Hand-over after the visit to the toy importer

The customer supplies own-label electronics to a large retail chain, which reopens the price every year. They want a foldable mini camera quadcopter for hobby beginners: 200,000 a year, at no more than 14 US dollars ex works with its battery. Handset and packaging are theirs. The chain will ask for a few per cent off each season, so they want few tools and no costly bought parts.

What they need:

- All-up mass 80 g.
- Twelve minutes in the air on one 3.7 V lithium cell, drawing about 12 W.
- Folded, with the rotors still on, it must drop into their pouch insert: 170 x 110 x 75 mm. Beginners must be able to fold it by hand, and the arms must stay open in flight.
- Live pictures on a phone from two views, ahead and straight down, 640 x 480 at no less than 20 frames a second. The user sets the forward view by hand anywhere from level to straight down.
- It must notice a wall on any of its four sides.
- The user changes the battery by hand, without tools. The pack charges outside the craft on the customer's existing USB lead, within an hour and a half. That lead gives 4.2 V and 0.85 A, and ends in a two-blade plug: blades 0.6 mm thick and 5 mm apart, plus 3 mm high, minus 2.2 mm.
- It flies in rooms and in still air outdoors, dry, and lands on carpet and short grass.

It has to work with their present 2.4 GHz handset.

We would build it with our usual means: press shop, moulding, turning, die casting, wire work, printing and painting, and the assembly lines. Circuit boards, motors, cells, optics, rubber and packaging come from suppliers nearby.

**Design reasoning**

**What 12 minutes and 80 g ask for**

Twelve minutes at 12 W is 12 x 0.2 = 2.4 Wh, or 0.65 Ah at 3.7 V. An 850 mAh cell leaves about a quarter in reserve, weighs 16 g, and takes one hour at the lead's 0.85 A, plus the tail of the charge.

My mass budget is four arms at 6.8 g, four rotors at 1.5, body 20, boards and cameras 11, obstacle head 7 and battery 21: 92 g. That is over the target. I size the drive for 92 g, so each rotor lifts 0.092 x 9.81 / 4 = 0.23 N in hover.

**Layout: large slow rotors, stowed on two levels**

| Choice | Taken | Rejected, and why |
|---|---|---|
| Rotor | 93 mm, geared | 55 mm, direct: ideal hover power goes with 1/diameter, so 5.7 W instead of 3.4 W |
| Motor | Brushed, one switch each | Brushless: six switches per motor, 24 instead of 4, against a 14 dollar price |
| Folded arms | Front pair over rear pair | One level, in line: two straight rotors need 2 x 93 = 186 mm, over the 170 allowed |
| | | One level, side by side: the outer pair's pivots must stand a pod's width, 16 mm, farther out |
| Wall sensing | Four emitters flashed in turn, one receiver | Four receivers: three more sensors to buy and place |
| Cameras | Modules that compress their own pictures | Raw: 640 x 480 x 16 bit x 20 = 98 Mbit/s, too much for a cheap Wi-Fi chip |

Open, the rotors stand 140 mm apart in front, 144 behind and 116 lengthwise, which leaves 23 mm between front and rear discs.

The rotor's top lies 20.4 mm above the arm's underside, so the front pivots sit 21 mm above the rear ones. The rear arms swing forward by 115 degrees, under the front shoulders; the front arms then swing back by 107 degrees over them. Rotors are turned in line with their arms first, and each rear arm's outer blade is turned back while it passes the front leg.

Each pivot lies 5 mm to one side of its arm's centre line, so that the folded arm clears the waist. Diagonally opposite arms thus have the same hand, and two shapes of shell serve four arms.

**Drive: 4 to 1 inside a 10 mm arm**

A 7 x 14 mm motor lies along each arm. A 9-tooth pinion drives a 36-tooth crown gear on the rotor shaft.

- Needed in hover: about 2.0 mN m at 6,650 rpm (estimate).
- At the motor, with 88 % gear efficiency: 2.0 / 4 / 0.88 = 0.57 mN m.
- Motor constant: 3.7 V / 5,760 rad/s = 0.64 mN m/A, so about 0.9 A, or 1.0 A with the motor's own friction.
- Voltage at the motor: 3.7 x 26,600 / 55,000 + 1.0 A x 0.7 ohm = 2.5 V. Four motors at 2.5 W and 2 W of electronics make about 12 W, all that is allowed.
- Full throttle at 3.7 V: about 8,000 rpm, so (8,000 / 6,650)² = 1.45 times the weight. This is an estimate to be tested.
- Supply: 4 x 1.9 A plus 0.5 A for electronics is about 8 A. The connector is rated 10 A, the protection board 12 A.

The 1.5 mm shaft runs in two bronze bushes, 9.9 mm apart between centres. Lift holds the gear's hub against the upper bush, which sets the depth of mesh. Four slots over the motor and six vents under it let the rotor's wash through.

**Hinges that stay open without bearings**

The knuckle turns on a 5.4 mm stub and a 3.7 mm post of the lower body, plastic on plastic. A spigot of the upper body seats on the post, and one screw joins the bodies through the pivot.

A spring tongue cut into the arm's cover drops a bump into a groove at each end of travel. The grooves lie 6 and 10 degrees past the stops, so the bump stays on a flank and keeps pressing the arm home. The tongue thus stays bent by about 0.5 mm; how much push is left once the ABS has crept has to be worked out. I estimate 25 to 38 mN m to fold an open arm; the rotor's reaction is 4 mN m at most.

**Camera, battery and wall sensing**

The tilting camera's two halves close round trunnions on the lower body. Rubber pads hold the setting, and fins stop it at level and straight down. The second camera looks down through the belly, its boss 2.4 mm above the floor.

The battery slides out at the tail. A tongue in the tunnel's roof latches into its lid; the holding flank has 40 degrees, so a pull releases it. The connector takes the blades of the customer's lead, which are of unequal height.

The obstacle head stands on the roof, where it sees past the body. A conical light guide brings light from all sides down to the one receiver, and a shroud keeps the emitters' stray light out.

**Materials and processes at 200,000 a year**

| Pieces | Material | Process, and what it asks |
|---|---|---|
| Bodies, arms, covers, tunnel, battery case, camera, head with its tubes, hubs, button | ABS | Injection moulding; walls about 1 mm, mostly 0.7 degree draft, one slide, in the lower body |
| Nose insert, receiver dome | Tinted PC | Injection moulding, polished cavities |
| Blades | PP | Injection moulding; 0.9 mm thick in the outer half, with edges of 0.4 that our moulds can fill |
| Pinion; crown gear | PA6; acetal | Injection moulding; unlike plastics in mesh |
| Rotor shaft | Stainless steel 304 | Cut from wire, stepped by heading, knurled |
| Pads; barometer foam and cap | Rubber; foam | Die cut from adhesive strip |
| Three boards | FR4 | Etched, placed, reflowed |

Bought: motors, bushes, camera modules, LEDs, switch, connector pair, cell and 46 tapping screws.

**Leads that have to fold**

Each motor's two leads run along the arm, round the pivot post and up through the knuckle to the flight board, with a slack loop for the fold. The camera's flat cable has a loop behind the housing for the tilt. The obstacle head's three wires have two loops in the nose, so they can be plugged in before the body is closed.

**Assembly and repair**

1. Build the arms, each closed by four screws.
2. Fit the belly cover with its camera and board into the lower body, then the tilting camera, battery tunnel and flight board.
3. Fit lamps and nose insert, set the arms on their posts and solder their leads.
4. Screw the obstacle head to the upper body, plug it in and close the body with five screws.
5. Press on the rotors. The push drops the crown gear onto the pinion first; the shaft's foot meets the floor of the arm's cap only about 0.1 mm later, so what the teeth take is to be tested, or the cap's floor raised by more than that.
6. Slide in the battery.

**Check against the brief**

- Mass 80 g: missed, about 92 g. Before release the walls of body, obstacle head and battery case must become thinner, and the cell smaller, since a lighter craft draws less; that cell must be rated for charging at the lead's 0.85 A, which is then over 1C. How much of the 12 g this saves has to be worked out; it costs stiffness. The model still has the thicker walls and the 850 mAh cell.
- Twelve minutes at about 12 W: to be tested; it uses 0.65 of 0.85 Ah.
- Folded 170 x 110 x 75 mm: met, about 152 x 97 x 64 with straight blades.
- Folds by hand, stays open: to be tested.
- Two views at 20 frames/s: the modules give 25, and the video board sends one view at a time; whether that will do has to be asked of the customer, and the radio link is to be tested.
- Tilt from level to straight down: met, 90 degrees.
- Walls on four sides: to be tested.
- Battery change without tools: met in layout; the latch's 5.5 to 10 N, plus the connector's grip, is to be tested.
- Customer's lead: met for the blades' thickness, heights and spacing; the fit of the whole plug is to be tested. Charge in 1.5 hours: to be tested.
- Customer's handset: to be tested with the flight board's 2.4 GHz radio.
- Flight in still air, landing on carpet and short grass: to be tested; the rear blades turn only about 20 mm above the floor, so taller grass stops them. The customer must name its height, and skids and legs be lengthened to suit.
- 14 dollars, no costly bought parts: not costed; suppliers' prices are needed first. Brushed motors, bearing-free hinges, shared arm shells and the single receiver serve it.
- Few tools: missed, with 19 for 27 different mouldings. A mould for each would make 27, so eight pairs share one each: arm shells, front covers, rear covers, blades, hub and plate, and the halves of camera, head and battery case. That leaves 27 - 8 = 19 tools. The two pieces of each pair have the same material and colour, and a craft takes equal numbers of both. More must share: the four covers and the camera's halves, all grey ABS and one of each to a craft, could come from one tool, which makes 17.

Weak spots still open:

- Thrust reserve is modest on a part-used cell; the cut in mass must raise it.
- By my estimate, still to be tested, a sideways knock of about 12 N at a rear pod brings the arm's root to yield, and hinge play lets a front rotor rock by a few millimetres. The neck must become stronger and the pivot's fit closer.
- A folded rear rotor passes only 0.1 mm under the front shoulder, less than moulding scatter and hinge play. The front pivots and shoulders must rise; the folded height leaves 11 mm.
- The blade screws face the pod, so a blade change means pulling the rotor off its shaft. An arm change means soldering. Whether users are to do either is a question for the customer.

design.py (build123d, millimetres) builds the pieces and their assembly, and ends with product, the parts list, where each made piece names the folder of its shop programs. Its other words: bodies: what moves as one, the first standing still; joins: how the copies of a body hold; joints: a tree, each at 0 in the pose drawn; holds_by: the pair that keeps a setting, or hand, or load; stops: copies that meet at the end of a range; couples: gears, screws, belts and cables; followers: pushed along until they touch; cables: drawn only; order: each copy with the way it comes from, and how far; show: about six seconds of the product at work; comes_out: pulls right out; limbs: a latch, tab or flap that bends as part of its piece; yearly: how many are made in a year; spec: the ratings, loads, sizes and flows of such a product; drives: what moves each axis; balances: it walks, flies, swims or balances. Part 1 of 3:

FILE: design.py
"""Folding camera quadcopter with four geared brushed motors and an infrared obstacle head. The nose points to -y."""
import functools
import math

from build123d import *


# ---- Mouldings and screws
WALL, STOUT, THIN = 1.0, 1.05, 0.95  # the usual wall; that of arms, belly cover, tunnel and camera; that of roof, battery and ribs
DRAFT, SEAM = 0.7, 0.2  # degrees; the chamfer that marks a seam
SMALL_PILOT, SMALL_CLEAR, SMALL_HEAD, SMALL_BOSS = 1.1, 1.5, 3.2, 3.0  # for 1.4 tapping screws
BODY_PILOT, BODY_CLEAR, BODY_HEAD, BODY_BOSS = 1.35, 1.9, 3.7, 3.8  # for 1.7 tapping screws

# ---- Arm: the rotor axis is its origin, x points outward, and the cover's underside is z = 0
ARM_L, ARM_OFFSET = 58.5, 5.0  # from the rotor axis to the pivot, along and across
ARM_W, ARM_H, POD_R, KNUCKLE_R = 10.2, 10.6, 8.1, 5.2
NECK_LOW, NECK_SEAM, NECK_TOP = 2.6, 4.0, 9.3
STEP_AT, STEP_SKEW, STEP_RUN = -43.7, 38, 2.4  # the oblique step down to the neck
INNER_FLANK, OUTER_FLANK = 55, 247  # where the neck's flanks leave the knuckle
EAR_R, EAR_D, EAR_H, EAR_BOSS_TOP, EAR_WEB, EAR_ANGLES = 9.5, 3.8, 3.0, 7.5, 2, (0, 137, -137)
MID_SCREW, MID_SCREW_Z = (-34, 0), 1.0
VENT_X, VENT_PITCH, VENT_ROWS, VENT_D = -18.4, 5.8, 4.4, 2.3
INLET, INLET_PITCH = (6.4, 1.6), 2.8  # four slots over the motor, in the rotor's wash
NECK_PEG, NECK_PEG_D, DRAIN, DRAIN_D = (-49.2, -0.2), 1.6, (-8.2, 0), 1.1
PRY_NOTCH, PRY_NOTCHES = (2.2, 0.9, 0.4), [(-11.5, 1), (-26.5, -1)]  # length, width, depth; x and side
CAP_STEPS = ((7.6, -1.2), (5.5, -2.4))  # diameter and depth of the bearing cap
TONGUE_ROOT, SLIT_Y, SLIT_W = -50.5, 3.0, 0.8
LEG_L, LEG_OUT = 27, 1.7
LEG_ROOT, LEG_FOOT = (4.6, 1.6, 6.4, 0.1, 1.0), (2.8, 1.9, 2.7, 0.5, 1.5)  # half width, horn, front, back, hollow
LEG_CORE_MOUTH, LEG_CORE_END, LEG_CORE_L = (2.8, 5.1, 2.6), (1.7, 3.9, 2.75), 11  # half width, front, back
STUB_D, POST_D, POST_TOP, PIVOT_PLAY, END_PLAY = 5.4, 3.8, 7.7, 0.2, 0.1
DETENT_R, DETENT_ANGLE, DETENT_D, DETENT_TIP, DETENT_H = 4.0, 236, 2.2, 0.5, 1.0  # a cone with 50 degree flanks
DETENT_LEAD, DETENT_LIFT = 6, 5.5  # degrees: the open arm's groove lies so far past its stop; the tongue bends so far
FOLDED_LEAD, FOLDED_FLANK = 10, 35  # degrees: the folded arm's groove lies so far past its stop; the flank that holds there
TONGUE_RIB_Y, TONGUE_RIB_Z = 2.15, 3.9  # two ribs stiffen the cover from its screw to the tongue
LEAD_HOLE_ANGLE, LEAD_HOLE_R = 215, 3.55  # where the motor's leads leave the knuckle
SLEEVE_D, SLEEVE_Z, KNUCKLE_ROOF, KNUCKLE_END, NECK_RIB_Z = 6, 4.5, 6.4, -51, 4.2  # round the pivot's post
NECK_RIBS = [((-58, 8), (-49, 3.2), 1.6), ((-50.5, 3.4), (-42, 3.4), 1.4), ((-56.4, 2.9), (-43, -1.6), 1.9)]  # from, to, thickness
LIP_TOP, CRADLE_T, SADDLE_Z, MOTOR_END_WAY = 2.3, 1.1, 3, 4.6
MOTOR_PAD, PAD_R = (3, 4, 1), 0.8
FRONT_PIVOT, FRONT_Z, FRONT_SWEEP, FRONT_FOLD = (20.2, -27), 27, -27, 107
REAR_PIVOT, REAR_Z, REAR_SWEEP, REAR_FOLD = (21.3, 28.5), 6, 25, 115

# ---- Drive
MOTOR_D, MOTOR_L, MOTOR_SHAFT_D, MOTOR_SHAFT_L = 7, 14, 1.0, 5.2  # coreless motor, size 714
MOTOR_X, MOTOR_Z = -9.4, 5.3
MODULE, PINION_TEETH, CROWN_TEETH, PRESSURE_ANGLE, SHIFT, BACKLASH = 0.3, 9, 36, 20, 0.2, 0.08
PINION_TIP_R, PINION_ROOT_R, PINION_X, PINION_L = 1.68, 1.0, -7.2, 2.8
CROWN_ROWS, CROWN_HUB_D = ((5.25, 1.1), (5.7, 1.1), (6.15, 1.2)), 3.4  # radius, and the tips' height over the motor's axis
SHAFT_D, SHAFT_FOOT, SHAFT_L, SHAFT_WAY, PRESS = 1.5, -1.0, 18, 2.3, 0.02
SHAFT_END_D, SHAFT_STEP, SHAFT_CONE, SHAFT_POINT, THRUST_PLAY = 1.3, 12.9, 0.3, 0.1, 0.2
BUSH_D, CRUSH, BUSH_L, LOWER_BUSH_Z, UPPER_BUSH_Z = 3, 0.09, 2, -0.7, 9.2

# ---- Rotor
ROTOR_R, BLADE_PIVOT = 46.5, 6.3
HUB_W, HUB_FOOT, HUB_SEAT, HUB_Z, HUB_T, HUB_GAP = 7.6, 12.4, 13.8, 14.7, 1.2, 3.3
HUB_BOSS_D, HUB_NECK_D, HUB_SPACER_D = 5.2, 4, 3.5
BLADE_POST_D, BLADE_EYE_D, BLADE_EYE_T = 2.9, 6.2, 3.0
BLADE_ROWS = [  # from the pivot: span, leading edge, trailing edge, pitch angle, thickness
    (2.0, 2.1, -2.1, 0, 2.2), (3.6, 3.1, -2.5, 6, 1.9), (5.2, 5.0, -3.4, 18, 1.3), (8, 5.4, -5.6, 23, 1.0),
    (11, 5.4, -7.3, 24, 0.95), (20, 5.4, -6.9, 22, 0.9), (30, 5.3, -5.6, 20, 0.9), (42, 5.2, -4.0, 18, 0.9)]
BLADE_TIP = [(-4, -5.4), (-1.2, -4.1), (0, -2.2), (-0.5, 1.5), (-0.7, 4), (-1.7, 5.2), (-3.6, 5.8)]
BLADE_FOIL = [  # from the trailing edge: shares of the chord, and of the swell over the edge's thickness
    (0, 0), (0.04, 0.42), (0.12, 0.78), (0.3, 0.9), (0.65, 1), (0.88, 0.9), (0.96, 0.56), (1, 0)]
BLADE_EDGE = 0.4  # the land at both edges; a finer one, or a longer taper to it, wouldn't fill
BLADE_CAMBER, BLADE_SWING = 0.04, 104
BLADE_STOW = 90  # a rear arm's outer blade is turned back so far, to pass the front leg
FRONT_AZIMUTH, REAR_AZIMUTH = -129, -50  # of the right rotors

# ---- Body
BELLY_Z, WAIST_X, SKIRT_X, SKIRT_Y, CHEST_Y = 5.5, 15.7, 16.8, -11, -21.3
SEAM_KNEE_Y, NOSE_Y, NOSE_Z = -38, -51, 42.2  # the seam rises from the knee to the nose
CHIN_Z, SCOOP_Z, SCOOP_X, SCOOP_Y, SCOOP_R = 26.5, 32.7, 15.7, -35.8, 5.5
CORNER_R, CREST_R, EAVE_R = 2.4, 12, 1.2
TUB_ROWS = [  # height, then the right half of the outline from chest to tail
    (BELLY_Z, [(13.2, -17.5), (13.6, -17.1), (13.6, 36.2), (12.6, 37.4)]),
    (8, [(12.7, -18.8), (15.6, -17.3), (15.6, 36.8), (14.0, 38.5)]),
    (12.9, [(11.7, CHEST_Y), (WAIST_X, -18.6), (WAIST_X, 36.9), (14.1, 38.6)]),
    (16.5, [(14.4, -21.35), (15.75, -20.5), (15.75, 36.95), (14.15, 38.65)]),
    (37, [(14.6, -21.6), (16, -20.7), (16, 37.2), (14.4, 38.9)])]
HEAD_ROWS = [  # height, then the right half of the outline from nose to waist
    (CHIN_Z, [(10.6, -42.4), (15.5, -41.9), (20.8, -41.4), (22.3, -39.8), (23.7, -23.6), (14.9, -10.9)]),
    (31.3, [(10.8, -48.6), (15.7, -46.6), (21.0, -43.9), (22.35, -41.4), (23.8, -23.6), (15.0, -10.8)]),
    (43, [(11.2, -50.5), (16.2, -47.8), (21.2, -45.0), (22.5, -41.6), (24, -23.5), (15.1, -10.6)])]
UPPER_PLAN = [  # the right half, from nose to tail
    (11.3, -50.9), (16.5, -48.2), (21.5, -45.3), (22.9, -41.7), (24.3, -23.5),
    (SKIRT_X + 0.1, -12.2), (SKIRT_X, 3), (SKIRT_X + 0.1, 37.7), (14.9, 39.8)]
SHOULDER = [(13, 15.9), (24.8, 20.6), (26.6, 22.6), (26.6, 32.2), (25, 34.6), (21, 35.4), (13, 37.4)]  # rear, right
SHOULDER_BLOCK = [(10, 15), (19.2, 15), (20.8, 38), (10, 38)]  # the wall that the knuckle's pocket is cut from
SHOULDER_T, SHOULDER_TOP, SHOULDER_R = 1.7, 20.4, 3
SHOULDER_CORES = [[(13, 19), (17.2, 19), (17.4, 20.8), (15.6, 23.5), (13, 23.5)],
                  [(13, 32.4), (15, 32.4), (15.8, 35.3), (13, 36)]]
STOP_RIBS = [  # from, to, thickness, top
    ((15, -19.9), (22, -19.3), 2, 33.2), ((10.6, -21.05), (16.2, -21.05), 1, 32), ((21.4, -36.4), (20.7, -42.6), 1.3, 33),
    ((18.6, -23), (18.6, -20), 6, 29.4), ((21.6, -31), (21.4, -37), 1.8, 29.4)]
ROOF_X, ROOF_ROWS = 28, [  # y, height of the crest, its half width, height at ROOF_X
    (-54, 43.7, 10, 39.8), (-40, 45.2, 11, 40.2), (-20, 45, 11, 38.2), (3, 42.3, 9.5, 30), (24, 39, 9, 27), (42, 34.5, 8.5, 23)]
ROOF_VENT_Y, ROOF_VENT_PITCH, ROOF_VENT = 27, 3, (8, 1.2)
NOSE_SCREW, NOSE_SCREW_Z, PIVOT_SCREW_DEPTH, SCREW_FLOOR = (0, -45.4), 36.0, 3.2, 1.0
EYE_X, EYE_Z, EYE_RIM_D, TRIM_H, LAMP_Y = 17.6, 35.4, 4.3, 0.4, -42
EYE_BROWS = [(16.6, 37.8, 20.3, 36.9), (16.4, 38.9, 20.9, 37.8), (15.8, 32.2, 20.6, 32.3)]  # from x, z to x, z
GRILLE = [(12.4, 34.4), (15.4, 39.6), (15.5, 43.5)]  # right edge of the nose insert: x, z
GRILLE_R, GRILLE_CROWN, GRILLE_PEAK_Z, GRILLE_T = 90, 14, 40.2, 1.4
COMB_PITCH, COMB_CELL, COMB_DEPTH = (2.6, 2.4), [(0.75, -1), (1.45, 0), (0.75, 1)], 0.3
TAB_X, TAB_Y, TAB_KEEPER_X = (3.6, 9), (-47.8, -46.7), 5.8  # the insert's tabs, and the ribs behind them
CHEEK_X, CHEEK_R, CHEEK_RIB_X, CHEEK_RIB_Z = (10.1, 14.8), 4.8, (10.6, 13.5), 16.2
ROLL_Y, ROLL_Z, ROLL_R = -37, 25.3, 1.1  # the bead over each cheek: its front, its underside, its radius
TRUNNION_D, TRUNNION_X, FIN_T, FIN_R = 3.0, 6.5, 1.6, 4.0
SKID_X, SKID_W, SKID_TAPER, SKID_BLEND, SKID_BLEND_Y = 11.7, 3.6, 5.5, 0.8, (22.4, 36)
SKID_SIDE = [(18.8, 12), (18.8, 5.9), (21.4, 3.2), (28, 0), (32.3, 0), (37.6, 5.9), (37.6, 12)]
TUBE_X, TUBE_Z, TUBE_R, TUBE_Y, TUBE_BEVEL, TUBE_SLOT_L = 10.3, 5.0, 3.3, (-15, 10.4), 35, 2.6
TUBE_SLOTS = [  # from and to, across the tube; y; skew
    (0.6, 3.5, -14.2, -0.3), (1.2, 2.3, -8.4, -0.3), (0.5, 3.5, 1.2, -0.3),
    (-2.5, -1.3, -13.4, 0.3), (-2.6, -1.4, -7.4, 0.3), (-2.6, -1.4, 4, 0.3)]
CHEST_HOLE_Z, CHEST_HOLE_D, DIMPLE = 8.6, 2.2, (0, 23.8)
GRIP_X, GRIP_Y, GRIP_ARCH = 7.6, 29.3, 6.2  # the battery's grip
GROOVE_Y, GROOVE_PITCH, GROOVE = 35, 2.3, (10, 1.3)
FLEX_W, FLEX_Z, FLEX_SLOT, FLEX_WAYS, FLEX_PITCH = 7.8, 13.5, 1.2, 25, 0.3  # the camera's flat cable

# ---- Belly cover
HATCH, HATCH_FLOOR, HATCH_LIP = (-10.8, 6.9, -14.8, 16.3), 7.3, 1.1  # from x to x and y to y
HATCH_SCREW, HATCH_SCREW_Z = (0, 17.8), 8.6
HATCH_RIBS_X, HATCH_PAD, HATCH_KNOB_D = (-6.7, -2.3, 0, 2.3), (-5.5, 5.5, -8, 5), 2.8
HATCH_VENT, HATCH_VENTS = (1.5, 3.8, 0.6), [(-8.9, -7.3), (-8.9, 1.3), (-8.9, 9.6), (-4.3, 9.6), (4.1, 9.6)]
EYEBALL, EYEBALL_D, EYEBALL_Z, PUPIL_D = (0, -1.4), 10.7, 2.4, 3.5  # boss of the downward camera

# ---- Camera: z is its line of sight, x the tilt axis
CAMERA_AT = (0, -30.6, 23.6)
CAMERA_W, CAMERA_H, CAMERA_R, CAMERA_L, CAMERA_BACK = 19.4, 15.2, 5.4, 10.1, 4.2
BEZEL_W, BEZEL_T, LENS_Z, LENS_HOLE, LENS_RINGS, LENS_STEP = 1.6, 1.0, 7.2, 5.2, (10, 8.3, 6.7), 0.5
PEG_D, PEG_Y, PEG_L = 1.2, 5.8, 2.4
TILT_PAD, TILT_PAD_X = (3, 4, 2), 6.6
SENSOR_W, SENSOR_T, BARREL_D, BARREL_L, SLEEVE_L = 8, 2.5, 7, 3.5, 2.6

# ---- Obstacle head
HEAD_AT, CASE_W, CASE_L, CASE_H, CASE_R = (0, -33.3, 55.2), 30.6, 27, 12.3, 2.3
CASE_SCREWS = (12, 10.4)
EMITTER_D, EMITTER_OUT, EMITTER_BACK = 6, 3.3, 2.1  # the tube reaches out from the case's face, and back from it
LAMP_D, LAMP_FLANGE, LAMP_L, LAMP_PITCH, LAMP_LEAD, LAMP_LEAD_BACK = 3, 3.8, 4.2, 2.54, 0.5, 2.6  # 3 mm LED
NECK_W, NECK_L, NECK_SCREW_X, SEAT_Z, NECK_HOLE = 17, 9, 5.6, 45.7, (3.6, 5.8)
CASE_BOARD_Z, DOME_D, DOME_H, SHROUD_D = -3.0, 6, 2.7, 9

# ---- Battery and its tunnel
CELL, CELL_Y = (24, 45, 7.5), 15.7  # the case leaves it 0.7 to swell
PACK_X, PACK_Y, PACK_Z, PACK_SEAM = 13.5, (-14.4, 39.4), (15.5, 25.6), 22.6
PLUG_W, PLUG_T, PLUG_PITCH, PLUG_Y, PLUG_Z = 9, 3.7, 5, -16.4, 20.5
SOCKET_L, SOCKET_H, SHOULDER_W = 4.5, 5.6, 1  # plug and socket are each held by a shoulder of this width on either side
CONTACT_T, CONTACT_L, CONTACT_H, PLUS_SIDE = 0.6, 3.3, (3, 2.2), -1  # the plus blade is the taller, and lies on the left
TUNNEL_X, TUNNEL_Z, TUNNEL_Y = 13.6, (14.3, 25.8), (-15.6, 29)
BRIDGES, ROOF_WINDOWS = ((-15.7, -11.1), (15.6, 20.8)), ((8.6, 13.2, 20), (23, 26, 15))  # from y to y, and a window's width
TUNNEL_SCREW, TUNNEL_FOOT, TUNNEL_LEGS = (7.3, -17.9), (9.3, -20), [(-6, -14.7), (5.5, -14.7)]
WELL, WELL_D, WELL_Z, TUNNEL_REST_Y = (9.2, 18.2), 2.9, 12, 27.5  # its rear screws lie sunk under the battery
RAIL_X, RAIL_Y, RAMP = 9.2, 26, (1.5, 0.5)  # the rails from the mouth into the tunnel; length and rise of its lead-ins
LATCH_Y, LATCH_ROOT, LATCH_W, LATCH_H, LATCH_LAND, LATCH_RIB = -9.3, 1.8, 12, 1.1, 0.3, 1.8
LATCH_HOLD, LATCH_LEAD = 40, 45  # degrees, of the flank that holds and the one that lets the battery in

# ---- Boards and button
BOARD_T, BOARD_HOLE, PLUG_HOLE, LEAD_HOLE, WIRE_HOLE, WIRE_PITCH = 0.8, 1.6, 1.4, 0.9, 0.7, 1.8
MAIN_Z, MAIN_X, MAIN_Y = 30.2, 14, (-19.6, 31)
MAIN_SCREWS = [(x, y) for y in (-4, 23) for x in (-10.3, 10.3)]
MOTOR_HOLE_X, FRONT_MOTOR_HOLES, REAR_MOTOR_HOLES = 11.2, (-13.6, -11.2), (16.2, 18.4)  # y of plus and minus
VIDEO_SOCKET, HEAD_SOCKET, LAMP_SOCKET, SOCKET_RISE = (-3.5, -2.6), (4, -2.6), (-9.9, 2.8), 2.9
RADIO_AERIAL, BAROMETER_AT = (11.2, 13.2), (0, 26)
FOAM, FOAM_WINDOW, FOAM_CAP, FOAM_R = (10, 9.6, 2), (3.6, 3.4), (7, 7, 1), 1
BUTTON_Y, BUTTON_D, BUTTON_FLANGE, SWITCH_BOX, SWITCH_H, SWITCH_TRAVEL = 4, 5, 39.6, (4.2, 3.2, 1.8), 5, 0.2
PLUNGER_D, BUTTON_GRIP = 1.8, 2
BUTTON_PLAY = 0.4  # over its flange, so that no stack of tolerances holds the switch down
VIDEO_Z, VIDEO_X, VIDEO_Y, VIDEO_SCREWS = 11.2, 12.5, 13.4, [(-9.4, -11), (7.2, 11.4)]
VIDEO_AERIAL, VIDEO_WIRES, FLEX_SOCKET_Y = (TUBE_X, 9.6), (-11.2, -4.6), 10
HEAD_BOARD = [(3.5, -11), (4.8, -12.3), (13.9, -12.3), (13.9, -4.6), (12.8, -3.5)]  # a quarter of the outline
HEAD_WIRES = (0, 6.7)

AXIS, SUB = (0, 0), Mode.SUBTRACT
STANDING = (Align.CENTER, Align.CENTER, Align.MIN)


# ---------------------------------------------------------------- drafted features
def lean(height, draft=DRAFT):
    return abs(height) * math.tan(math.radians(draft))


def polar(r, angle, centre=AXIS):
    return centre[0] + r * math.cos(math.radians(angle)), centre[1] + r * math.sin(math.radians(angle))


def whole(half):
    """A symmetric outline from its right half."""
    return half + [(-x, y) for x, y in reversed(half)]


def inset(points, by):
    """The polygon with each side moved inward."""
    turn = math.copysign(1, sum(a[0] * b[1] - a[1] * b[0] for a, b in zip(points, points[1:] + points[:1])))
    out = []
    for before, here, after in zip(points[-1:] + points[:-1], points, points[1:] + points[:1]):
        u, v = ((Vector(b) - Vector(a)).normalized() for a, b in ((before, here), (here, after)))
        move = Vector(-u.Y - v.Y, u.X + v.X) * (turn * by / (1 + u.dot(v)))
        out.append((here[0] + move.X, here[1] + move.Y))
    return out


def outline(corners, r=0):
    """A closed polygon, its corners rounded if r is given."""
    sharp = Wire.make_polygon(corners)
    return Face(sharp).fillet_2d(r, sharp.vertices()).outer_wire() if r > 0 else sharp


def lines(*corners):
    return [Edge.make_line(a, b) for a, b in zip(corners, corners[1:])]


def ring(points, z, r=0):
    return outline([(x, y, z) for x, y in points], r)


def rounded(w, h, r, z, at=AXIS):
    return ring(whole([(w / 2, -h / 2), (w / 2, h / 2)]), z, r).translate((*at, 0))


def stack(*wires):
    return Solid.make_loft(wires, ruled=True)


def prism(points, z0, z1, draft=DRAFT, r=0):
    """The outline lies at z0, and narrows toward z1."""
    return stack(ring(points, z0, r), ring(inset(points, lean(z1 - z0, draft)), z1, r))


def pad(x0, x1, y0, y1, z0, z1, draft=DRAFT):
    return prism([(x0, y0), (x1, y0), (x1, y1), (x0, y1)], z0, z1, draft)


def rib(x0, x1, y0, y1, tip, root):
    """The rectangle is the rib's tip; it thickens toward its root."""
    return pad(x0, x1, y0, y1, tip, root, -DRAFT)


def web(start, end, t, tip, root):
    """A rib from one point to another, in plan."""
    way = Vector(end) - Vector(start)
    return rib(0, way.length, -t / 2, t / 2, tip, root).moved(Location((*start, 0), (0, 0, math.degrees(math.atan2(way.Y, way.X)))))


def cone(at, d0, d1, z0, z1):
    base, height = Plane((*at, z0), x_dir=(1, 0, 0), z_dir=(0, 0, z1 - z0)), abs(z1 - z0)
    return Solid.make_cylinder(d0 / 2, height, base) if d0 == d1 else Solid.make_cone(d0 / 2, d1 / 2, height, base)


def pin(at, d, z0, z1):
    return cone(at, d, d, z0, z1)


def boss(at, d, tip, root):
    """d across at its tip, and thicker toward its root; also the core pin of a drafted hole."""
    return cone(at, d, d + 2 * lean(root - tip), tip, root)


def pilot(at, d, start, end):
    """The drafted hole in which a screw cuts its thread; d across at half its depth."""
    return cone(at, d + lean(end - start), d - lean(end - start), start, end)


def mouth(at, d, z, way):
    """The lead-in of a hole that starts at z and runs up (1) or down (-1)."""
    return cone(at, d + 0.7, d - 0.1, z - 0.05 * way, z + 0.35 * way)


def rod(start, end, d):
    way = Vector(end) - Vector(start)
    return Solid.make_cylinder(d / 2, way.length, Plane(start, z_dir=way))


def across(side, x0, x1, r=0):
    """A side view (y, z), drawn out from x0 to x1."""
    return Solid.extrude(Face(outline([(x0, y, z) for y, z in side], r)), (x1 - x0, 0, 0))


def along(front, y0, y1):
    """A front view (x, z), drawn out from y0 to y1."""
    return Solid.extrude(Face(outline([(x, y0, z) for x, z in front])), (0, y1 - y0, 0))


def both(*solids):
    return [s for solid in solids for s in (solid, solid.mirror(Plane.YZ))]


def eased(rows, at):
    """The row at that station, on curves through the given rows that don't overshoot them."""
    rates = [[(v - u) / (b[0] - a[0]) for u, v in zip(a, b)] for a, b in zip(rows, rows[1:])]
    inner = [[2 * p * q / (p + q) if p * q > 0 else 0 for p, q in zip(a, b)] for a, b in zip(rates, rates[1:])]
    slopes = [rates[0], *inner, rates[-1]]
    k = max(i for i in range(len(rows) - 1) if i == 0 or rows[i][0] <= at)
    h = rows[k + 1][0] - rows[k][0]
    t = (at - rows[k][0]) / h
    return [(1 + 2 * t) * (1 - t) ** 2 * a + t * (1 - t) ** 2 * h * p + t * t * (3 - 2 * t) * b + t * t * (t - 1) * h * q
            for a, b, p, q in zip(rows[k], rows[k + 1], slopes[k], slopes[k + 1])]


# ---------------------------------------------------------------- arms
PIVOT = (-ARM_L, ARM_OFFSET)
ARM_END = -ARM_L - KNUCKLE_R - 1.3
EARS = [polar(EAR_R, angle) for angle in EAR_ANGLES]
DETENT = polar(DETENT_R, DETENT_ANGLE, PIVOT)


def flank(angle, side, shrink):
    """Where a flank of the neck leaves the knuckle, and where it meets the arm's side."""
    x, y = polar(KNUCKLE_R - shrink, angle, PIVOT)
    edge = side * (ARM_W / 2 - shrink)
    return (x, y), (x + (y - edge) * math.tan(math.radians(angle)), edge)


def arm_plan(shrink, z):
    """Pod, bar, neck and knuckle, seen from above."""
    half, pod = ARM_W / 2 - shrink, POD_R - shrink
    root = -math.sqrt(pod ** 2 - half ** 2)
    (inner, inner_knee), (outer, outer_knee) = flank(INNER_FLANK, 1, shrink), flank(OUTER_FLANK, -1, shrink)
    corners = [(root, -half), (pod, 0), (root, half), inner_knee, inner, polar(KNUCKLE_R - shrink, 150, PIVOT), outer, outer_knee]
    a, b, c, d, e, f, g, h = ((x, y, z) for x, y in corners)
    return Wire([Edge.make_three_point_arc(a, b, c), *lines(c, d, e), Edge.make_three_point_arc(e, f, g), *lines(g, h, a)])


def under_step(bar, neck, back=0.0):
    """All that lies under a level which steps obliquely from the bar's height to the neck's."""
    side = [(-70, -40), (-70, bar), (-back, bar), (STEP_RUN - back, neck), (40, neck), (40, -40)]
    return across(side, -60, 60).rotate(Axis.Z, 90 - STEP_SKEW).translate((STEP_AT, 0, 0))


def arm_room(wall):
    return stack(arm_plan(wall, 0), arm_plan(wall + lean(ARM_H), ARM_H)) & under_step(ARM_H - wall, NECK_TOP - wall, wall / 4)


def cover_top():
    return under_step(WALL, NECK_SEAM, WALL / 2)


def tongue_relief():
    """The shell's rim stands off the detent's tongue."""
    start = TONGUE_ROOT + 1
    return along([(start, NECK_LOW), (start, NECK_SEAM + 0.05), (ARM_END, NECK_SEAM + 1.5), (ARM_END, NECK_LOW)], -POD_R, SLIT_Y)


def crush_seat(d, z0, z1):
    """What is pressed in crushes three flats, which takes up the moulding's scatter without bursting the collar."""
    return pin(AXIS, d + 0.02, z0, z1) & prism([polar(d - CRUSH, angle) for angle in (0, 120, 240)], z0, z1, 0)


def lead_hole():
    """The motor's leads rise through the knuckle's roof, beside the sleeve."""
    return web(*(polar(LEAD_HOLE_R + 0.1, LEAD_HOLE_ANGLE + turn, PIVOT) for turn in (-15, 15)), 0.8, ARM_H, KNUCKLE_ROOF - 0.1)


def motor_bed(x0, x1):
    return rod((x0, 0, MOTOR_Z), (x1, 0, MOTOR_Z), MOTOR_D + 0.05)


@functools.cache
def make_arm_shell_a():
    roof, back, taper = ARM_H - STOUT, MOTOR_X - MOTOR_L, lean(ARM_H)
    with BuildPart() as shell:
        add(stack(arm_plan(0, WALL), arm_plan(taper, ARM_H - 2 * SEAM), arm_plan(taper + 2 * SEAM, ARM_H)))
        add(under_step(ARM_H + 0.01, NECK_TOP), mode=Mode.INTERSECT)
        add([arm_room(STOUT), cover_top(), tongue_relief()], mode=SUB)
        # Screw bosses, and the collar of the upper bush
        add([cone(at, SMALL_BOSS + 0.1, SMALL_BOSS - 0.1, EAR_H, EAR_BOSS_TOP) for at in EARS])
        add([web(polar(POD_R - WALL / 2, angle), polar(EAR_R, angle), EAR_WEB, EAR_BOSS_TOP, EAR_H) for angle in EAR_ANGLES])
        add(boss(MID_SCREW, SMALL_BOSS, MID_SCREW_Z + WALL, roof + 0.3))
        add(boss(AXIS, BUSH_D + 2 * WALL, HUB_FOOT - 0.3, UPPER_BUSH_Z))
        # Cradles and end walls for the motor
        with BuildPart():
            add([rib(x - CRADLE_T, x + CRADLE_T, -4.5, 4.5, MOTOR_Z, roof + 0.3) for x in (MOTOR_X, back)])
            add([motor_bed(MOTOR_X + END_PLAY, back - END_PLAY), rod((0, 0, MOTOR_Z), (back - 5, 0, MOTOR_Z), MOTOR_END_WAY)], mode=SUB)
        add([pilot(at, SMALL_PILOT, EAR_H, EAR_BOSS_TOP - 0.8) for at in EARS], mode=SUB)
        add(pilot(MID_SCREW, SMALL_PILOT, MID_SCREW_Z + WALL, roof - 1), mode=SUB)
        add([crush_seat(BUSH_D, UPPER_BUSH_Z, UPPER_BUSH_Z + BUSH_L), mouth(AXIS, BUSH_D, UPPER_BUSH_Z, 1)], mode=SUB)
        add(pin(AXIS, SHAFT_WAY, UPPER_BUSH_Z, HUB_FOOT), mode=SUB)
        # The rotor blows in through the roof, round the motor and out by the cover's vents
        with BuildSketch(Plane.XY.offset(ARM_H)), Locations((MOTOR_X - MOTOR_L / 2, 0)), GridLocations(INLET_PITCH, 0, 4, 1):
            SlotOverall(*INLET, rotation=90)
        extrude(amount=-STOUT, mode=SUB)
        # The knuckle's sleeve and thick roof, and ribs that carry their load past the step
        with BuildPart():
            add([boss(PIVOT, SLEEVE_D, SLEEVE_Z, NECK_TOP), pad(ARM_END, KNUCKLE_END, -POD_R, 2 * POD_R, NECK_TOP, KNUCKLE_ROOF)])
            add([boss(NECK_PEG, NECK_PEG_D + 0.8, NECK_SEAM, ARM_H), *(web(*where, NECK_RIB_Z, ARM_H) for where in NECK_RIBS)])
            add(arm_room(STOUT / 2), mode=Mode.INTERSECT)
            add([pin(PIVOT, STUB_D + 2 * PIVOT_PLAY, 0, SLEEVE_Z), tongue_relief()], mode=SUB)
        add([boss(PIVOT, POST_D - 0.1 + PIVOT_PLAY, SLEEVE_Z, ARM_H), lead_hole()], mode=SUB)
        # A peg locates the cover's neck, and its shoulder backs the tongue's root
        add(cone(NECK_PEG, NECK_PEG_D - 0.3, NECK_PEG_D - 0.05, NECK_LOW + 0.1, NECK_RIB_Z))
    return shell.part


def make_arm_shell_b():
    return mirror(make_arm_shell_a(), Plane.XZ)


@functools.cache
def make_rear_cover_a():
    """All four covers start from this one."""
    lip = 2 * (POD_R - STOUT)
    with BuildPart() as cover:
        add(stack(arm_plan(2 * SEAM, 0), arm_plan(SEAM / 2, 1.5 * SEAM), arm_plan(SEAM / 2, ARM_H)) & cover_top())
        add(under_step(0, NECK_LOW), mode=SUB)
        with BuildPart():
            with Locations(EARS):
                Cylinder(EAR_D / 2, EAR_H, align=STANDING)
            add([web(polar(POD_R - 2 * WALL, angle), polar(EAR_R, angle), EAR_D - 0.3, 0, EAR_H) for angle in EAR_ANGLES])
            add(stack(arm_plan(-0.08, WALL), arm_plan(-0.08, ARM_H)), mode=SUB)
        for d, depth in CAP_STEPS:
            add(cone(AXIS, d, d - 0.2, 0.1, depth))
            fillet(cover.edges().group_by(Axis.Z)[0], 0.5)
        add(pin(AXIS, BUSH_D + 2 * WALL, WALL / 2, LOWER_BUSH_Z + BUSH_L))
        add(pin(MID_SCREW, SMALL_HEAD + 2 * WALL, WALL / 2, MID_SCREW_Z + WALL))
        # A lip that centres the pod
        with BuildPart():
            add(cone(AXIS, lip - 0.15, lip - 0.35, WALL / 2, LIP_TOP))
            add([pin(AXIS, lip - 2 * WALL - 0.1, 0, EAR_H), pad(-lip, -5, -lip, lip, 0, EAR_H, 0)], mode=SUB)
        # Two saddles close the motor's cradles and take the teeth's thrust; two ribs lead to the tongue
        with BuildPart():
            add([rib(x - WALL / 2, x + WALL / 2, -3.6, 3.6, SADDLE_Z, WALL / 2) for x in (MOTOR_X - WALL, MOTOR_X - MOTOR_L + 1.2)])
            add(motor_bed(MOTOR_X, MOTOR_X - MOTOR_L), mode=SUB)
        with BuildPart():
            add([web((MID_SCREW[0] + 1, y), (NECK_PEG[0], y), STOUT, TONGUE_RIB_Z, WALL / 2) for y in (-TONGUE_RIB_Y, TONGUE_RIB_Y)])
            add(under_step(WALL / 2, NECK_LOW + WALL / 2, WALL / 4), mode=SUB)
        add(cone(DETENT, DETENT_D, DETENT_TIP, NECK_LOW, NECK_LOW - DETENT_H))
        # Vents, screw holes and the pivot hole; a slit frees the tongue that carries the detent's bump
        with BuildSketch():
            with Locations((VENT_X, 0)), GridLocations(VENT_PITCH, VENT_ROWS, 3, 2):
                Circle(VENT_D / 2)
            for at, d in ((NECK_PEG, NECK_PEG_D), (DRAIN, DRAIN_D), (PIVOT, STUB_D + PIVOT_PLAY), *((at, SMALL_CLEAR) for at in (*EARS, MID_SCREW))):
                with Locations(at):
                    Circle(d / 2)
            with Locations(((TONGUE_ROOT + ARM_END) / 2, SLIT_Y)):
                SlotOverall(TONGUE_ROOT - ARM_END, SLIT_W)
        extrude(amount=MOTOR_Z, mode=SUB)
        add(pin(MID_SCREW, SMALL_HEAD, 0, MID_SCREW_Z), mode=SUB)
        add([crush_seat(BUSH_D, LOWER_BUSH_Z, LIP_TOP), mouth(AXIS, BUSH_D, LOWER_BUSH_Z + BUSH_L, -1)], mode=SUB)
        add(pin(AXIS, SHAFT_WAY, SHAFT_FOOT - THRUST_PLAY, 0), mode=SUB)
        with BuildSketch(), Locations([(x, side * ARM_W / 2) for x, side in PRY_NOTCHES]):
            Rectangle(PRY_NOTCH[0], 2 * PRY_NOTCH[1])
        extrude(amount=PRY_NOTCH[2], mode=SUB)
    return cover.part


def make_rear_cover_b():
    return mirror(make_rear_cover_a(), Plane.XZ)


def leg_points(z, *points):
    """Points outward and toward the nose, on the open front right arm."""
    return [Vector(LEG_OUT + out, -ahead, z).rotate(Axis.Z, -FRONT_SWEEP) for out, ahead in points]


def leg_section(half, horn, front, back, hollow, z):
    """A crescent that faces the nose."""
    a, b, c, d, e, f = leg_points(z, (-half, back), (0, front), (half, back), (horn, back), (0, hollow), (-horn, back))
    return Wire([Edge.make_three_point_arc(a, b, c), *lines(c, d), Edge.make_three_point_arc(d, e, f), *lines(f, a)])


def leg_core(half, front, back, z):
    a, b, c = leg_points(z, (-half, back), (0, front), (half, back))
    return Wire([Edge.make_three_point_arc(a, b, c), *lines(c, a)])


@functools.cache
def make_front_cover_a():
    with BuildPart() as cover:
        add(make_rear_cover_a())
        with BuildPart():
            add(stack(leg_section(*LEG_ROOT, SEAM), leg_section(*LEG_FOOT, -LEG_L)))
            add(pin(AXIS, BUSH_D + 1, SHAFT_FOOT - 0.5, WALL), mode=SUB)
        # The leg's root is cored from inside the pod
        add(stack(leg_core(*LEG_CORE_MOUTH, WALL + 0.05), leg_core(*LEG_CORE_END, -LEG_CORE_L)), mode=SUB)
    return cover.part


def make_front_cover_b():
    return mirror(make_front_cover_a(), Plane.XZ)


# ---------------------------------------------------------------- drive
RATIO = CROWN_TEETH / PINION_TEETH
BASE_R = MODULE * PINION_TEETH / 2 * math.cos(math.radians(PRESSURE_ANGLE))
CROWN_ROOT_Z, CROWN_R = MOTOR_Z + PINION_TIP_R + 0.1, CROWN_ROWS[-1][0] + 0.1
CROWN_HUB_Z = (LOWER_BUSH_Z + BUSH_L + 0.25, UPPER_BUSH_Z - 0.05)  # lift and mesh hold the gear against the upper bush


def half_tooth(r):
    """Half the angle that a tooth of the pinion spans at radius r, in radians."""
    def involute(angle):
        return math.tan(angle) - angle
    pressure = math.radians(PRESSURE_ANGLE)
    return (math.pi / 2 + 2 * SHIFT * math.tan(pressure)) / PINION_TEETH + involute(pressure) - involute(math.acos(min(BASE_R / r, 1)))


def make_pinion():
    pitch, foot = 360 / PINION_TEETH, math.degrees(half_tooth(BASE_R))
    radii = [BASE_R, (BASE_R + PINION_TIP_R) / 2, PINION_TIP_R]
    with BuildPart() as pinion:
        with BuildSketch():
            with BuildLine():
                for middle in (k * pitch for k in range(PINION_TEETH)):
                    rise, fall = ([polar(r, middle + side * math.degrees(half_tooth(r))) for r in radii] for side in (-1, 1))
                    Line(polar(PINION_ROOT_R, middle - foot), rise[0])
                    ThreePointArc(rise)
                    Line(rise[-1], fall[-1])
                    ThreePointArc(fall)
                    Polyline(fall[0], polar(PINION_ROOT_R, middle + foot), polar(PINION_ROOT_R, middle + pitch - foot))
            make_face()
            Circle((MOTOR_SHAFT_D - PRESS) / 2, mode=SUB)
        extrude(amount=PINION_L)
    return pinion.part


def crown_section(r, over_axis):
    """At each radius the crown is a rack that rolls on the pinion at r / RATIO. The teeth engage 0.58; in flight the contact ratio is 1.2."""
    rolling, tip_z, root_z = r / RATIO, MOTOR_Z + over_axis, CROWN_ROOT_Z + 0.02
    slope = math.tan(math.acos(BASE_R / rolling))
    half = rolling * (math.pi / PINION_TEETH - half_tooth(rolling)) - BACKLASH / 2
    tip, root = (half + (z - MOTOR_Z - rolling) * slope for z in (tip_z, root_z))
    root = min(root, r * math.pi / CROWN_TEETH - 0.08)
    return outline([(r, -tip, tip_z), (r, tip, tip_z), (r, root, root_z), (r, -root, root_z)])


def make_crown_gear():
    (low, high), web, hub = CROWN_HUB_Z, CROWN_ROOT_Z + WALL, CROWN_HUB_D / 2
    bore, rim = (SHAFT_D - PRESS) / 2, CROWN_R
    with BuildPart() as gear:
        with BuildSketch(Plane.XZ):
            Polygon((bore, low + 0.25), (bore + 0.2, low), (hub - 0.1, low), (hub, CROWN_ROOT_Z), (rim, CROWN_ROOT_Z),
                    (rim, web), (hub, web), (hub - 0.05, high), (bore, high), align=None)
        revolve(axis=Axis.Z)
        tooth = stack(*(crown_section(*row) for row in CROWN_ROWS))
        with PolarLocations(0, CROWN_TEETH, start_angle=180 / CROWN_TEETH):
            add(tooth)
    return gear.part


def shaft_profile():
    r, end, point = SHAFT_D / 2, SHAFT_END_D / 2, SHAFT_POINT
    return [(0, 0), (r - point, 0), (r, point), (r, SHAFT_STEP), (end, SHAFT_STEP + SHAFT_CONE),
            (end, SHAFT_L - 2 * point), (end - 2 * point, SHAFT_L), (0, SHAFT_L)]


def make_rotor_shaft():
    """The hub's end is stepped down, so that its knurl, 1.4 over the crests, passes the upper bush untouched."""
    # It is knurled under the gear and the hub; the knurls aren't drawn
    with BuildPart() as shaft:
        with BuildSketch(Plane.XZ):
            Polygon(*shaft_profile(), align=None)
        revolve(axis=Axis.Z)
    return shaft.part


def make_bush():
    with BuildPart() as bush:
        Cylinder(BUSH_D / 2, BUSH_L, align=STANDING)
        chamfer(bush.edges().filter_by(GeomType.CIRCLE), 0.15)
        Hole(SHAFT_D / 2 + 0.02)
    return bush.part


def make_motor():
    """z = 0 is the face at the shaft."""
    with BuildPart() as motor:
        Cylinder(MOTOR_D / 2, MOTOR_L, align=(Align.CENTER, Align.CENTER, Align.MAX))
        chamfer(motor.edges().filter_by(GeomType.CIRCLE), 0.25)
        Cylinder(1.2, 0.7, align=STANDING)
        Hole(MOTOR_SHAFT_D / 2 + 0.03, MOTOR_L - 1)
    return motor.part


def cushion(size, r=PAD_R):
    with BuildPart() as piece:
        with BuildSketch():
            RectangleRounded(*size[:2], r)
        extrude(amount=size[2])
    return piece.part


def make_motor_pad():
    """Squeezed by a fifth, it keeps the motor from turning and rattling between cradles and saddles."""
    return cushion(MOTOR_PAD)


def make_motor_shaft():
    # Its end is knurled under the pinion; the knurl isn't drawn
    with BuildPart() as shaft:
        with BuildSketch(Plane.XY.offset(MOTOR_SHAFT_L)):
            Circle(MOTOR_SHAFT_D / 2)
        extrude(amount=1.05 - MOTOR_L - MOTOR_SHAFT_L)
    return shaft.part


# ---------------------------------------------------------------- rotor
BLADE_PIVOTS = [(BLADE_PIVOT, 0), (-BLADE_PIVOT, 0)]
HUB_TOP, BLADE_Z = HUB_Z + HUB_T + HUB_GAP, HUB_Z + HUB_T + HUB_GAP / 2
BLADE_STATIONS = [BLADE_ROWS[0][0] + (BLADE_ROWS[-1][0] - BLADE_ROWS[0][0]) * (k / 17) ** 1.5 for k in range(18)]


def make_hub():
    with BuildPart() as hub:
        with BuildSketch(Plane.XY.offset(HUB_Z)):
            SlotCenterToCenter(2 * BLADE_PIVOT, HUB_W)
        extrude(amount=HUB_T)
        chamfer(hub.edges().group_by(Axis.Z)[0], 0.3)
        with BuildSketch(Plane.XY.offset(HUB_Z)), Locations(BLADE_PIVOTS):
            Circle(HUB_BOSS_D / 2)
        extrude(amount=HUB_SEAT - HUB_Z, taper=10)
        add([boss(AXIS, HUB_NECK_D, HUB_FOOT, HUB_Z), boss(AXIS, HUB_SPACER_D, HUB_TOP - 0.1, HUB_Z + HUB_T)])
        with Locations(BLADE_PIVOTS):
            Cylinder(SMALL_CLEAR / 2, HUB_TOP, align=STANDING, mode=SUB)
        add([pin(AXIS, SHAFT_END_D - PRESS, HUB_FOOT, SHAFT_FOOT + SHAFT_L), mouth(AXIS, SHAFT_END_D, HUB_FOOT, 1)], mode=SUB)
    return hub.part


def make_hub_plate():
    """The screws seat against its posts, which leaves the blades free to swing."""
    with BuildPart() as plate:
        with BuildSketch(Plane.XY.offset(HUB_TOP)):
            SlotCenterToCenter(2 * BLADE_PIVOT, HUB_W)
        extrude(amount=HUB_T)
        fillet(plate.edges().group_by(Axis.Z)[-1], 0.5)
        add([boss(at, BLADE_POST_D - 0.04, HUB_Z + HUB_T, HUB_TOP) for at in BLADE_PIVOTS])
        chamfer(plate.edges().group_by(Axis.Z)[0], 0.2)
        add([pilot(at, SMALL_PILOT, HUB_Z + HUB_T, HUB_TOP + 0.2) for at in BLADE_PIVOTS], mode=SUB)
    return plate.part


def blade_line(span, side):
    """Points from the trailing to the leading edge: on the upper face (1), the lower (-1) or midway (0)."""
    _, lead, trail, pitch, thick = eased(BLADE_ROWS, span)
    edge, arch = max(BLADE_EDGE, thick - 0.6), BLADE_CAMBER * (lead - trail) * min(pitch / 14, 1)
    points = []
    for t, swell in BLADE_FOIL:
        y = trail + t * (lead - trail)
        middle = y * math.tan(math.radians(pitch)) + arch * (4 * t * (1 - t) + 0.3)
        points.append(Vector(span, y, middle + side * (edge + (thick - edge) * swell) / 2))
    return points


def blade_curve(points):
    return Edge.make_spline(points, parameters=[t for t, _ in BLADE_FOIL])


def blade_section(span):
    """A cambered aerofoil, thickest a third of the chord behind its blunt nose."""
    upper, lower = blade_line(span, 1), blade_line(span, -1)
    return Wire([blade_curve(upper), *lines(upper[-1], lower[-1]), blade_curve(lower), *lines(lower[0], upper[0])])


@functools.cache
def make_blade_b():
    """Turns anticlockwise, seen from above."""
    tip = [(ROTOR_R - BLADE_PIVOT + x, y) for x, y in BLADE_TIP]
    with BuildPart() as blade:
        add(Solid.make_loft([blade_section(span) for span in BLADE_STATIONS]))
        with BuildSketch():
            with BuildLine():
                Spline(tip)
                Polyline(tip[-1], (ROTOR_R, HUB_W), (ROTOR_R, -HUB_W), tip[0])
            make_face()
        extrude(amount=HUB_W, both=True, mode=SUB)
        Cylinder(BLADE_EYE_D / 2, BLADE_EYE_T)
        Hole(BLADE_POST_D / 2 + 0.12)
    return blade.part


def make_blade_a():
    return mirror(make_blade_b(), Plane.XZ)

# ---------------------------------------------------------------- where the arms stand
class Arm:
    """side: 1 right, -1 left. hand: 1 for the A pieces, whose rotor turns clockwise, -1 for the B pieces."""

    def __init__(self, name, front, side):
        (x, y), self.z, sweep, self.fold, azimuth, holes = (
            (FRONT_PIVOT, FRONT_Z, FRONT_SWEEP, FRONT_FOLD, FRONT_AZIMUTH, FRONT_MOTOR_HOLES) if front else
            (REAR_PIVOT, REAR_Z, REAR_SWEEP, REAR_FOLD, REAR_AZIMUTH, REAR_MOTOR_HOLES))
        self.name, self.front, self.side, self.hand = name, front, side, side if front else -side
        self.pivot, self.heading, self.screw_z = (side * x, y), 90 + side * (sweep - 90), self.z + PIVOT_SCREW_DEPTH
        self.floor = self.z + NECK_LOW - END_PLAY  # of the pocket in which the knuckle swings
        self.parked = (azimuth - sweep) * side * self.hand % 180  # the rotor's angle at which its blades lie along the arm
        self.lead_holes = [(side * MOTOR_HOLE_X, y) for y in holes]
        self.place = self.folded(0)
        self.rotor = self.place * Rot(0, 0, side * (azimuth - sweep))
        self.motor = self.place * Location((MOTOR_X, 0, MOTOR_Z), (0, 90, 0))
        self.blades = [self.rotor * Rot(0, 0, turn) * Pos(BLADE_PIVOT, 0, BLADE_Z) for turn in (0, 180)]

    def folded(self, angle):
        return Location((*self.pivot, self.z), (0, 0, self.heading + self.hand * angle)) * Pos(ARM_L, -self.hand * ARM_OFFSET)

    def point(self, x, y, z=0, angle=0):
        """A point of the A arm, on this arm."""
        return tuple((self.folded(angle) * Pos(x, self.hand * y, z)).position)

    def way(self, x, y, z):
        return tuple(Vector(self.point(x, y, z)) - Vector(self.point(0, 0, 0)))

    def pocket(self):
        """The room in which the knuckle swings; its two sides are the arm's stops."""
        (inner, inner_knee), (outer, outer_knee) = flank(INNER_FLANK, 1, -0.02), flank(OUTER_FLANK, -1, -0.02)
        plan = [self.point(*p)[:2] for p in (outer, outer_knee, (-35, outer_knee[1]))] + [self.point(-25, 0, 0, self.fold / 2)[:2]]
        plan += [self.point(*p, 0, self.fold)[:2] for p in ((-35, inner_knee[1]), inner_knee, inner)]
        return prism(plan, self.floor, self.z + 15, -DRAFT) + boss(self.pivot, 2 * KNUCKLE_R + 0.6, self.floor, self.z + 15)

    def grooves(self):
        """One for the detent past each stop: the bump stays on its flank, 0.5 short of the bottom, and presses the arm home."""
        run, deep = (DETENT_D - DETENT_TIP) / 2 / DETENT_H, DETENT_H + 0.05
        land = DETENT_D / 2 - deep * run
        steep = whole([(DETENT_D / 2, NECK_LOW), (land, NECK_LOW - deep)])
        # Unfolding pushes the tongue toward its root, so that flank is flatter: a steep one would wedge the bump
        brim = (land + deep / math.tan(math.radians(FOLDED_FLANK)), NECK_LOW)
        flatter = [(-self.hand * y, z) for y, z in (brim, *steep[1:])]
        turns = [self.heading + self.hand * (DETENT_ANGLE + angle) for angle in (-DETENT_LEAD, self.fold + FOLDED_LEAD)]
        return [across(section, STUB_D / 2 + 0.1, KNUCKLE_R + 0.1).moved(Location((*self.pivot, self.z), (0, 0, turn)))
                for section, turn in zip((steep, flatter), turns)]


ARMS = [Arm("front right", True, 1), Arm("rear left", False, -1), Arm("front left", True, -1), Arm("rear right", False, 1)]
RIGHT_ARMS = (ARMS[0], ARMS[3])


# ---------------------------------------------------------------- lower body
REAR_SEAM_Z, FRONT_SEAM_Z = REAR_Z + NECK_TOP + END_PLAY, FRONT_Z + NECK_TOP + END_PLAY
BODY_SCREWS = [(arm.pivot, arm.screw_z) for arm in ARMS] + [(NOSE_SCREW, NOSE_SCREW_Z)]  # centre, height of the seat
TUNNEL_SCREWS = [(TUNNEL_SCREW, TUNNEL_Z[0]), (WELL, WELL_Z)]  # centre, height of the boss
_, TILT_Y, TILT_Z = CAMERA_AT
SILL_Z = PACK_Z[0] - 0.1


def faceted(rows, wall, r=0):
    """The solid through the rows, or the room that a wall leaves in it."""
    (z0, lowest), (z1, next_up) = rows[:2]
    share = 0.6 * wall / (z1 - z0)
    floor = [(x0 + share * (x1 - x0), y0 + share * (y1 - y0)) for (x0, y0), (x1, y1) in zip(lowest, next_up)]
    return stack(*(ring(inset(whole(half), wall), z + 0.4 * wall, r - wall) for z, half in [(z0 + 0.6 * wall, floor), *rows[1:]]))


def under_seam(lip=0.0):
    """All below the seam between the bodies: low along the waist, high round the shoulders, rising to the nose."""
    rise = (NOSE_Z - FRONT_SEAM_Z) / (SEAM_KNEE_Y - NOSE_Y)
    step, skirt = SKIRT_Y - 0.1 * lip, REAR_SEAM_Z + lip
    side = [(-70, -20), (-70, FRONT_SEAM_Z + rise * (SEAM_KNEE_Y + 70)), (SEAM_KNEE_Y, FRONT_SEAM_Z),
            (step - 0.6, FRONT_SEAM_Z), (step, skirt), (60, skirt), (60, -20)]
    return across(side, -50, 50)


def scoop(wall):
    """The hollow under the nose, and the slot between the cheeks."""
    dish = Solid.make_box(2 * (SCOOP_X + wall), 30, 30, Plane((-SCOOP_X - wall, SCOOP_Y + wall - 30, SCOOP_Z + wall - 30)))
    dish = dish.fillet(SCOOP_R + wall, [e for e in dish.edges() if e.center().Z > SCOOP_Z - 20 and e.center().Y > SCOOP_Y - 20])
    return dish + rib(-CHEEK_X[0] - wall, CHEEK_X[0] + wall, SCOOP_Y - 6, CHEST_Y - 0.3 + wall, SCOOP_Z + wall, 15)


def cheek(wall):
    (x0, x1), r, top = CHEEK_X, CHEEK_R - wall, CHIN_Z + 1.5
    low, front, back = ((x0, *polar(r, angle, (TILT_Y, TILT_Z))) for angle in (270, 184, 300))
    corners = [(x0, CHEST_Y + 0.5 - wall, TILT_Z - 3 + wall), (x0, CHEST_Y + 0.7 - wall, top), (x0, TILT_Y - r - 0.4, top)]
    side = Face(Wire([Edge.make_three_point_arc(front, low, back), *lines(back, *corners, front)]))
    return Solid.extrude(side, (x1 - x0, 0, 0)) & rib(x0 + 0.2 + wall, x1 - 0.2 - wall, NOSE_Y, 0, TILT_Z - CHEEK_R - 0.1, top + 0.5)


def cheek_roll():
    bead = rib(CHEEK_X[0] + 0.3, CHEEK_X[1] - 0.3, ROLL_Y, SCOOP_Y + 2, ROLL_Z, SCOOP_Z - 1)
    return bead.fillet(ROLL_R, [bead.edges().group_by(Axis.Z)[0].sort_by(Axis.Y)[0]])


def aerial_tube(wall):
    """Round at its front; its rear end is bevelled up into the belly."""
    r, (y0, y1), top = TUBE_R - wall, TUBE_Y, TUBE_Z + 2.9
    bed = Solid.make_box(2 * r, 45, 12, Plane((TUBE_X - r, y0 - r, TUBE_Z - r)))
    bed = bed.fillet(r - 0.05, [e for e in bed.edges() if e.center().Z < TUBE_Z + 6])
    bevel = [(y1 - 0.3 * wall + (z - TUBE_Z + r) / math.tan(math.radians(TUBE_BEVEL)), z) for z in (0, top)]
    return bed & across([(-30, 0), *bevel, (-30, top)], 0, 20)


def tube_slots():
    return [prism([(TUBE_X + x, y + x * skew + dy) for x, dy in ((a, 0), (b, 0), (b, TUBE_SLOT_L), (a, TUBE_SLOT_L))], 1, TUBE_Z, 1)
            for a, b, y, skew in TUBE_SLOTS]


def skid():
    return across(SKID_SIDE, 0, WAIST_X, CORNER_R) & pad(SKID_X - SKID_W / 2, SKID_X + SKID_W / 2, 0, 45, BELLY_Z + 0.4, -0.1, SKID_TAPER)


def skid_blend():
    (y0, y1), at = SKID_BLEND_Y, (SKID_X, sum(SKID_BLEND_Y) / 2)
    return stack(*(rounded(SKID_W - 0.4 + 2 * grow, y1 - y0 - 2 * SKID_BLEND + 2 * grow, 0.4 + grow, BELLY_Z - SKID_BLEND + grow, at)
                   for grow in (0, SKID_BLEND + 0.1)))


def shoulder_plan(shrink, z):
    sharp = Face(ring(inset(SHOULDER, shrink), z))
    return sharp.fillet_2d(SHOULDER_R - shrink, [v for v in sharp.vertices() if v.X > WAIST_X]).outer_wire()


def lower_room(wall):
    """The inside, with the pockets that keep the skids and the rear shoulders from being solid."""
    spare = WALL - wall
    in_skid = pad(SKID_X - 1 - spare, SKID_X + 1 + spare, 0, 45, BELLY_Z + 1.5, 2.6 - spare, SKID_TAPER)
    in_skid &= across(SKID_SIDE, 0, WAIST_X).translate((0, 0, 1.4 * wall))
    in_shoulder = [prism(inset(plan, -spare), BELLY_Z + wall, REAR_SEAM_Z + 2, -DRAFT) for plan in SHOULDER_CORES]
    room = faceted(TUB_ROWS, wall) + (faceted(HEAD_ROWS, wall, CORNER_R) - scoop(wall))
    return room + [*both(cheek(wall)), aerial_tube(wall), *both(in_skid, *in_shoulder)]


def nose_boss():
    return boss(NOSE_SCREW, BODY_HEAD + 2 * WALL - 0.1, NOSE_SCREW_Z + SCREW_FLOOR, SCOOP_Z)


def grip_plan(grow, z):
    x, y, tail = GRIP_X + grow, GRIP_Y + GRIP_ARCH, PACK_Y[1] + grow
    a, b, c = (x, y, z), (0, GRIP_Y - grow, z), (-x, y, z)
    return Wire([Edge.make_three_point_arc(a, b, c), *lines(c, (-x, tail, z), (x, tail, z), a)])


def hatch_plan(grow, z0, z1):
    x0, x1, y0, y1 = HATCH
    return rib(x0 - grow, x1 + grow, y0 - grow, y1 + grow, z0, z1) + boss(HATCH_SCREW, BODY_HEAD + 2 * (WALL + grow), z0, z1)


def grille_gap(grow):
    return along(inset(whole(GRILLE), -grow), -60, NOSE_SCREW[1] - 0.2)


def grille_notch():
    return grille_gap(0.14) - nose_boss() - both(pad(TAB_KEEPER_X - 0.8, TAB_KEEPER_X + 1.7, TAB_Y[1] - 0.3, LAMP_Y, 30, 45, 0))


def battery_mouth():
    return stack(grip_plan(0.3, 4), grip_plan(0.55, 20)) + pad(-TUNNEL_X, TUNNEL_X, 36, 45, SILL_Z, 20, 0)


def trunnion_window():
    half = TRUNNION_D / 2 + 0.2
    return rib(TRUNNION_X - 0.2, CHEEK_X[0] + 2, TILT_Y - half, TILT_Y + half, TILT_Z, SCOOP_Z + 2)


def eye_trim():
    """A rim round the eye, two brows over it and a lip under it, standing a little proud of the face."""
    brows = [along([(x0, z0), (x1, z1), (x1, z1 + 0.45), (x0, z0 + 0.45)], NOSE_Y - 1, LAMP_Y - 1) for x0, z0, x1, z1 in EYE_BROWS]
    rim = rod((EYE_X, NOSE_Y - 1, EYE_Z), (EYE_X, LAMP_Y - 1, EYE_Z), EYE_RIM_D)
    return (rim + brows) & faceted(HEAD_ROWS, 0).translate((0, -TRIM_H, 0))


def front_holes():
    """What the slide at the nose forms: the eyes, the flat cable's slot and the hole ahead of the aerial."""
    eye = rod((EYE_X, -60, EYE_Z), (EYE_X, LAMP_Y + 0.3, EYE_Z), LAMP_D + 0.1)
    slot = pad(-FLEX_W / 2 - 0.3, FLEX_W / 2 + 0.3, -60, CHEST_Y + 2, FLEX_Z - FLEX_SLOT / 2, FLEX_Z + FLEX_SLOT / 2, 0)
    return [*both(eye), slot, rod((TUBE_X, -60, CHEST_HOLE_Z), (TUBE_X, TUBE_Y[0] - 2, CHEST_HOLE_Z), CHEST_HOLE_D)]
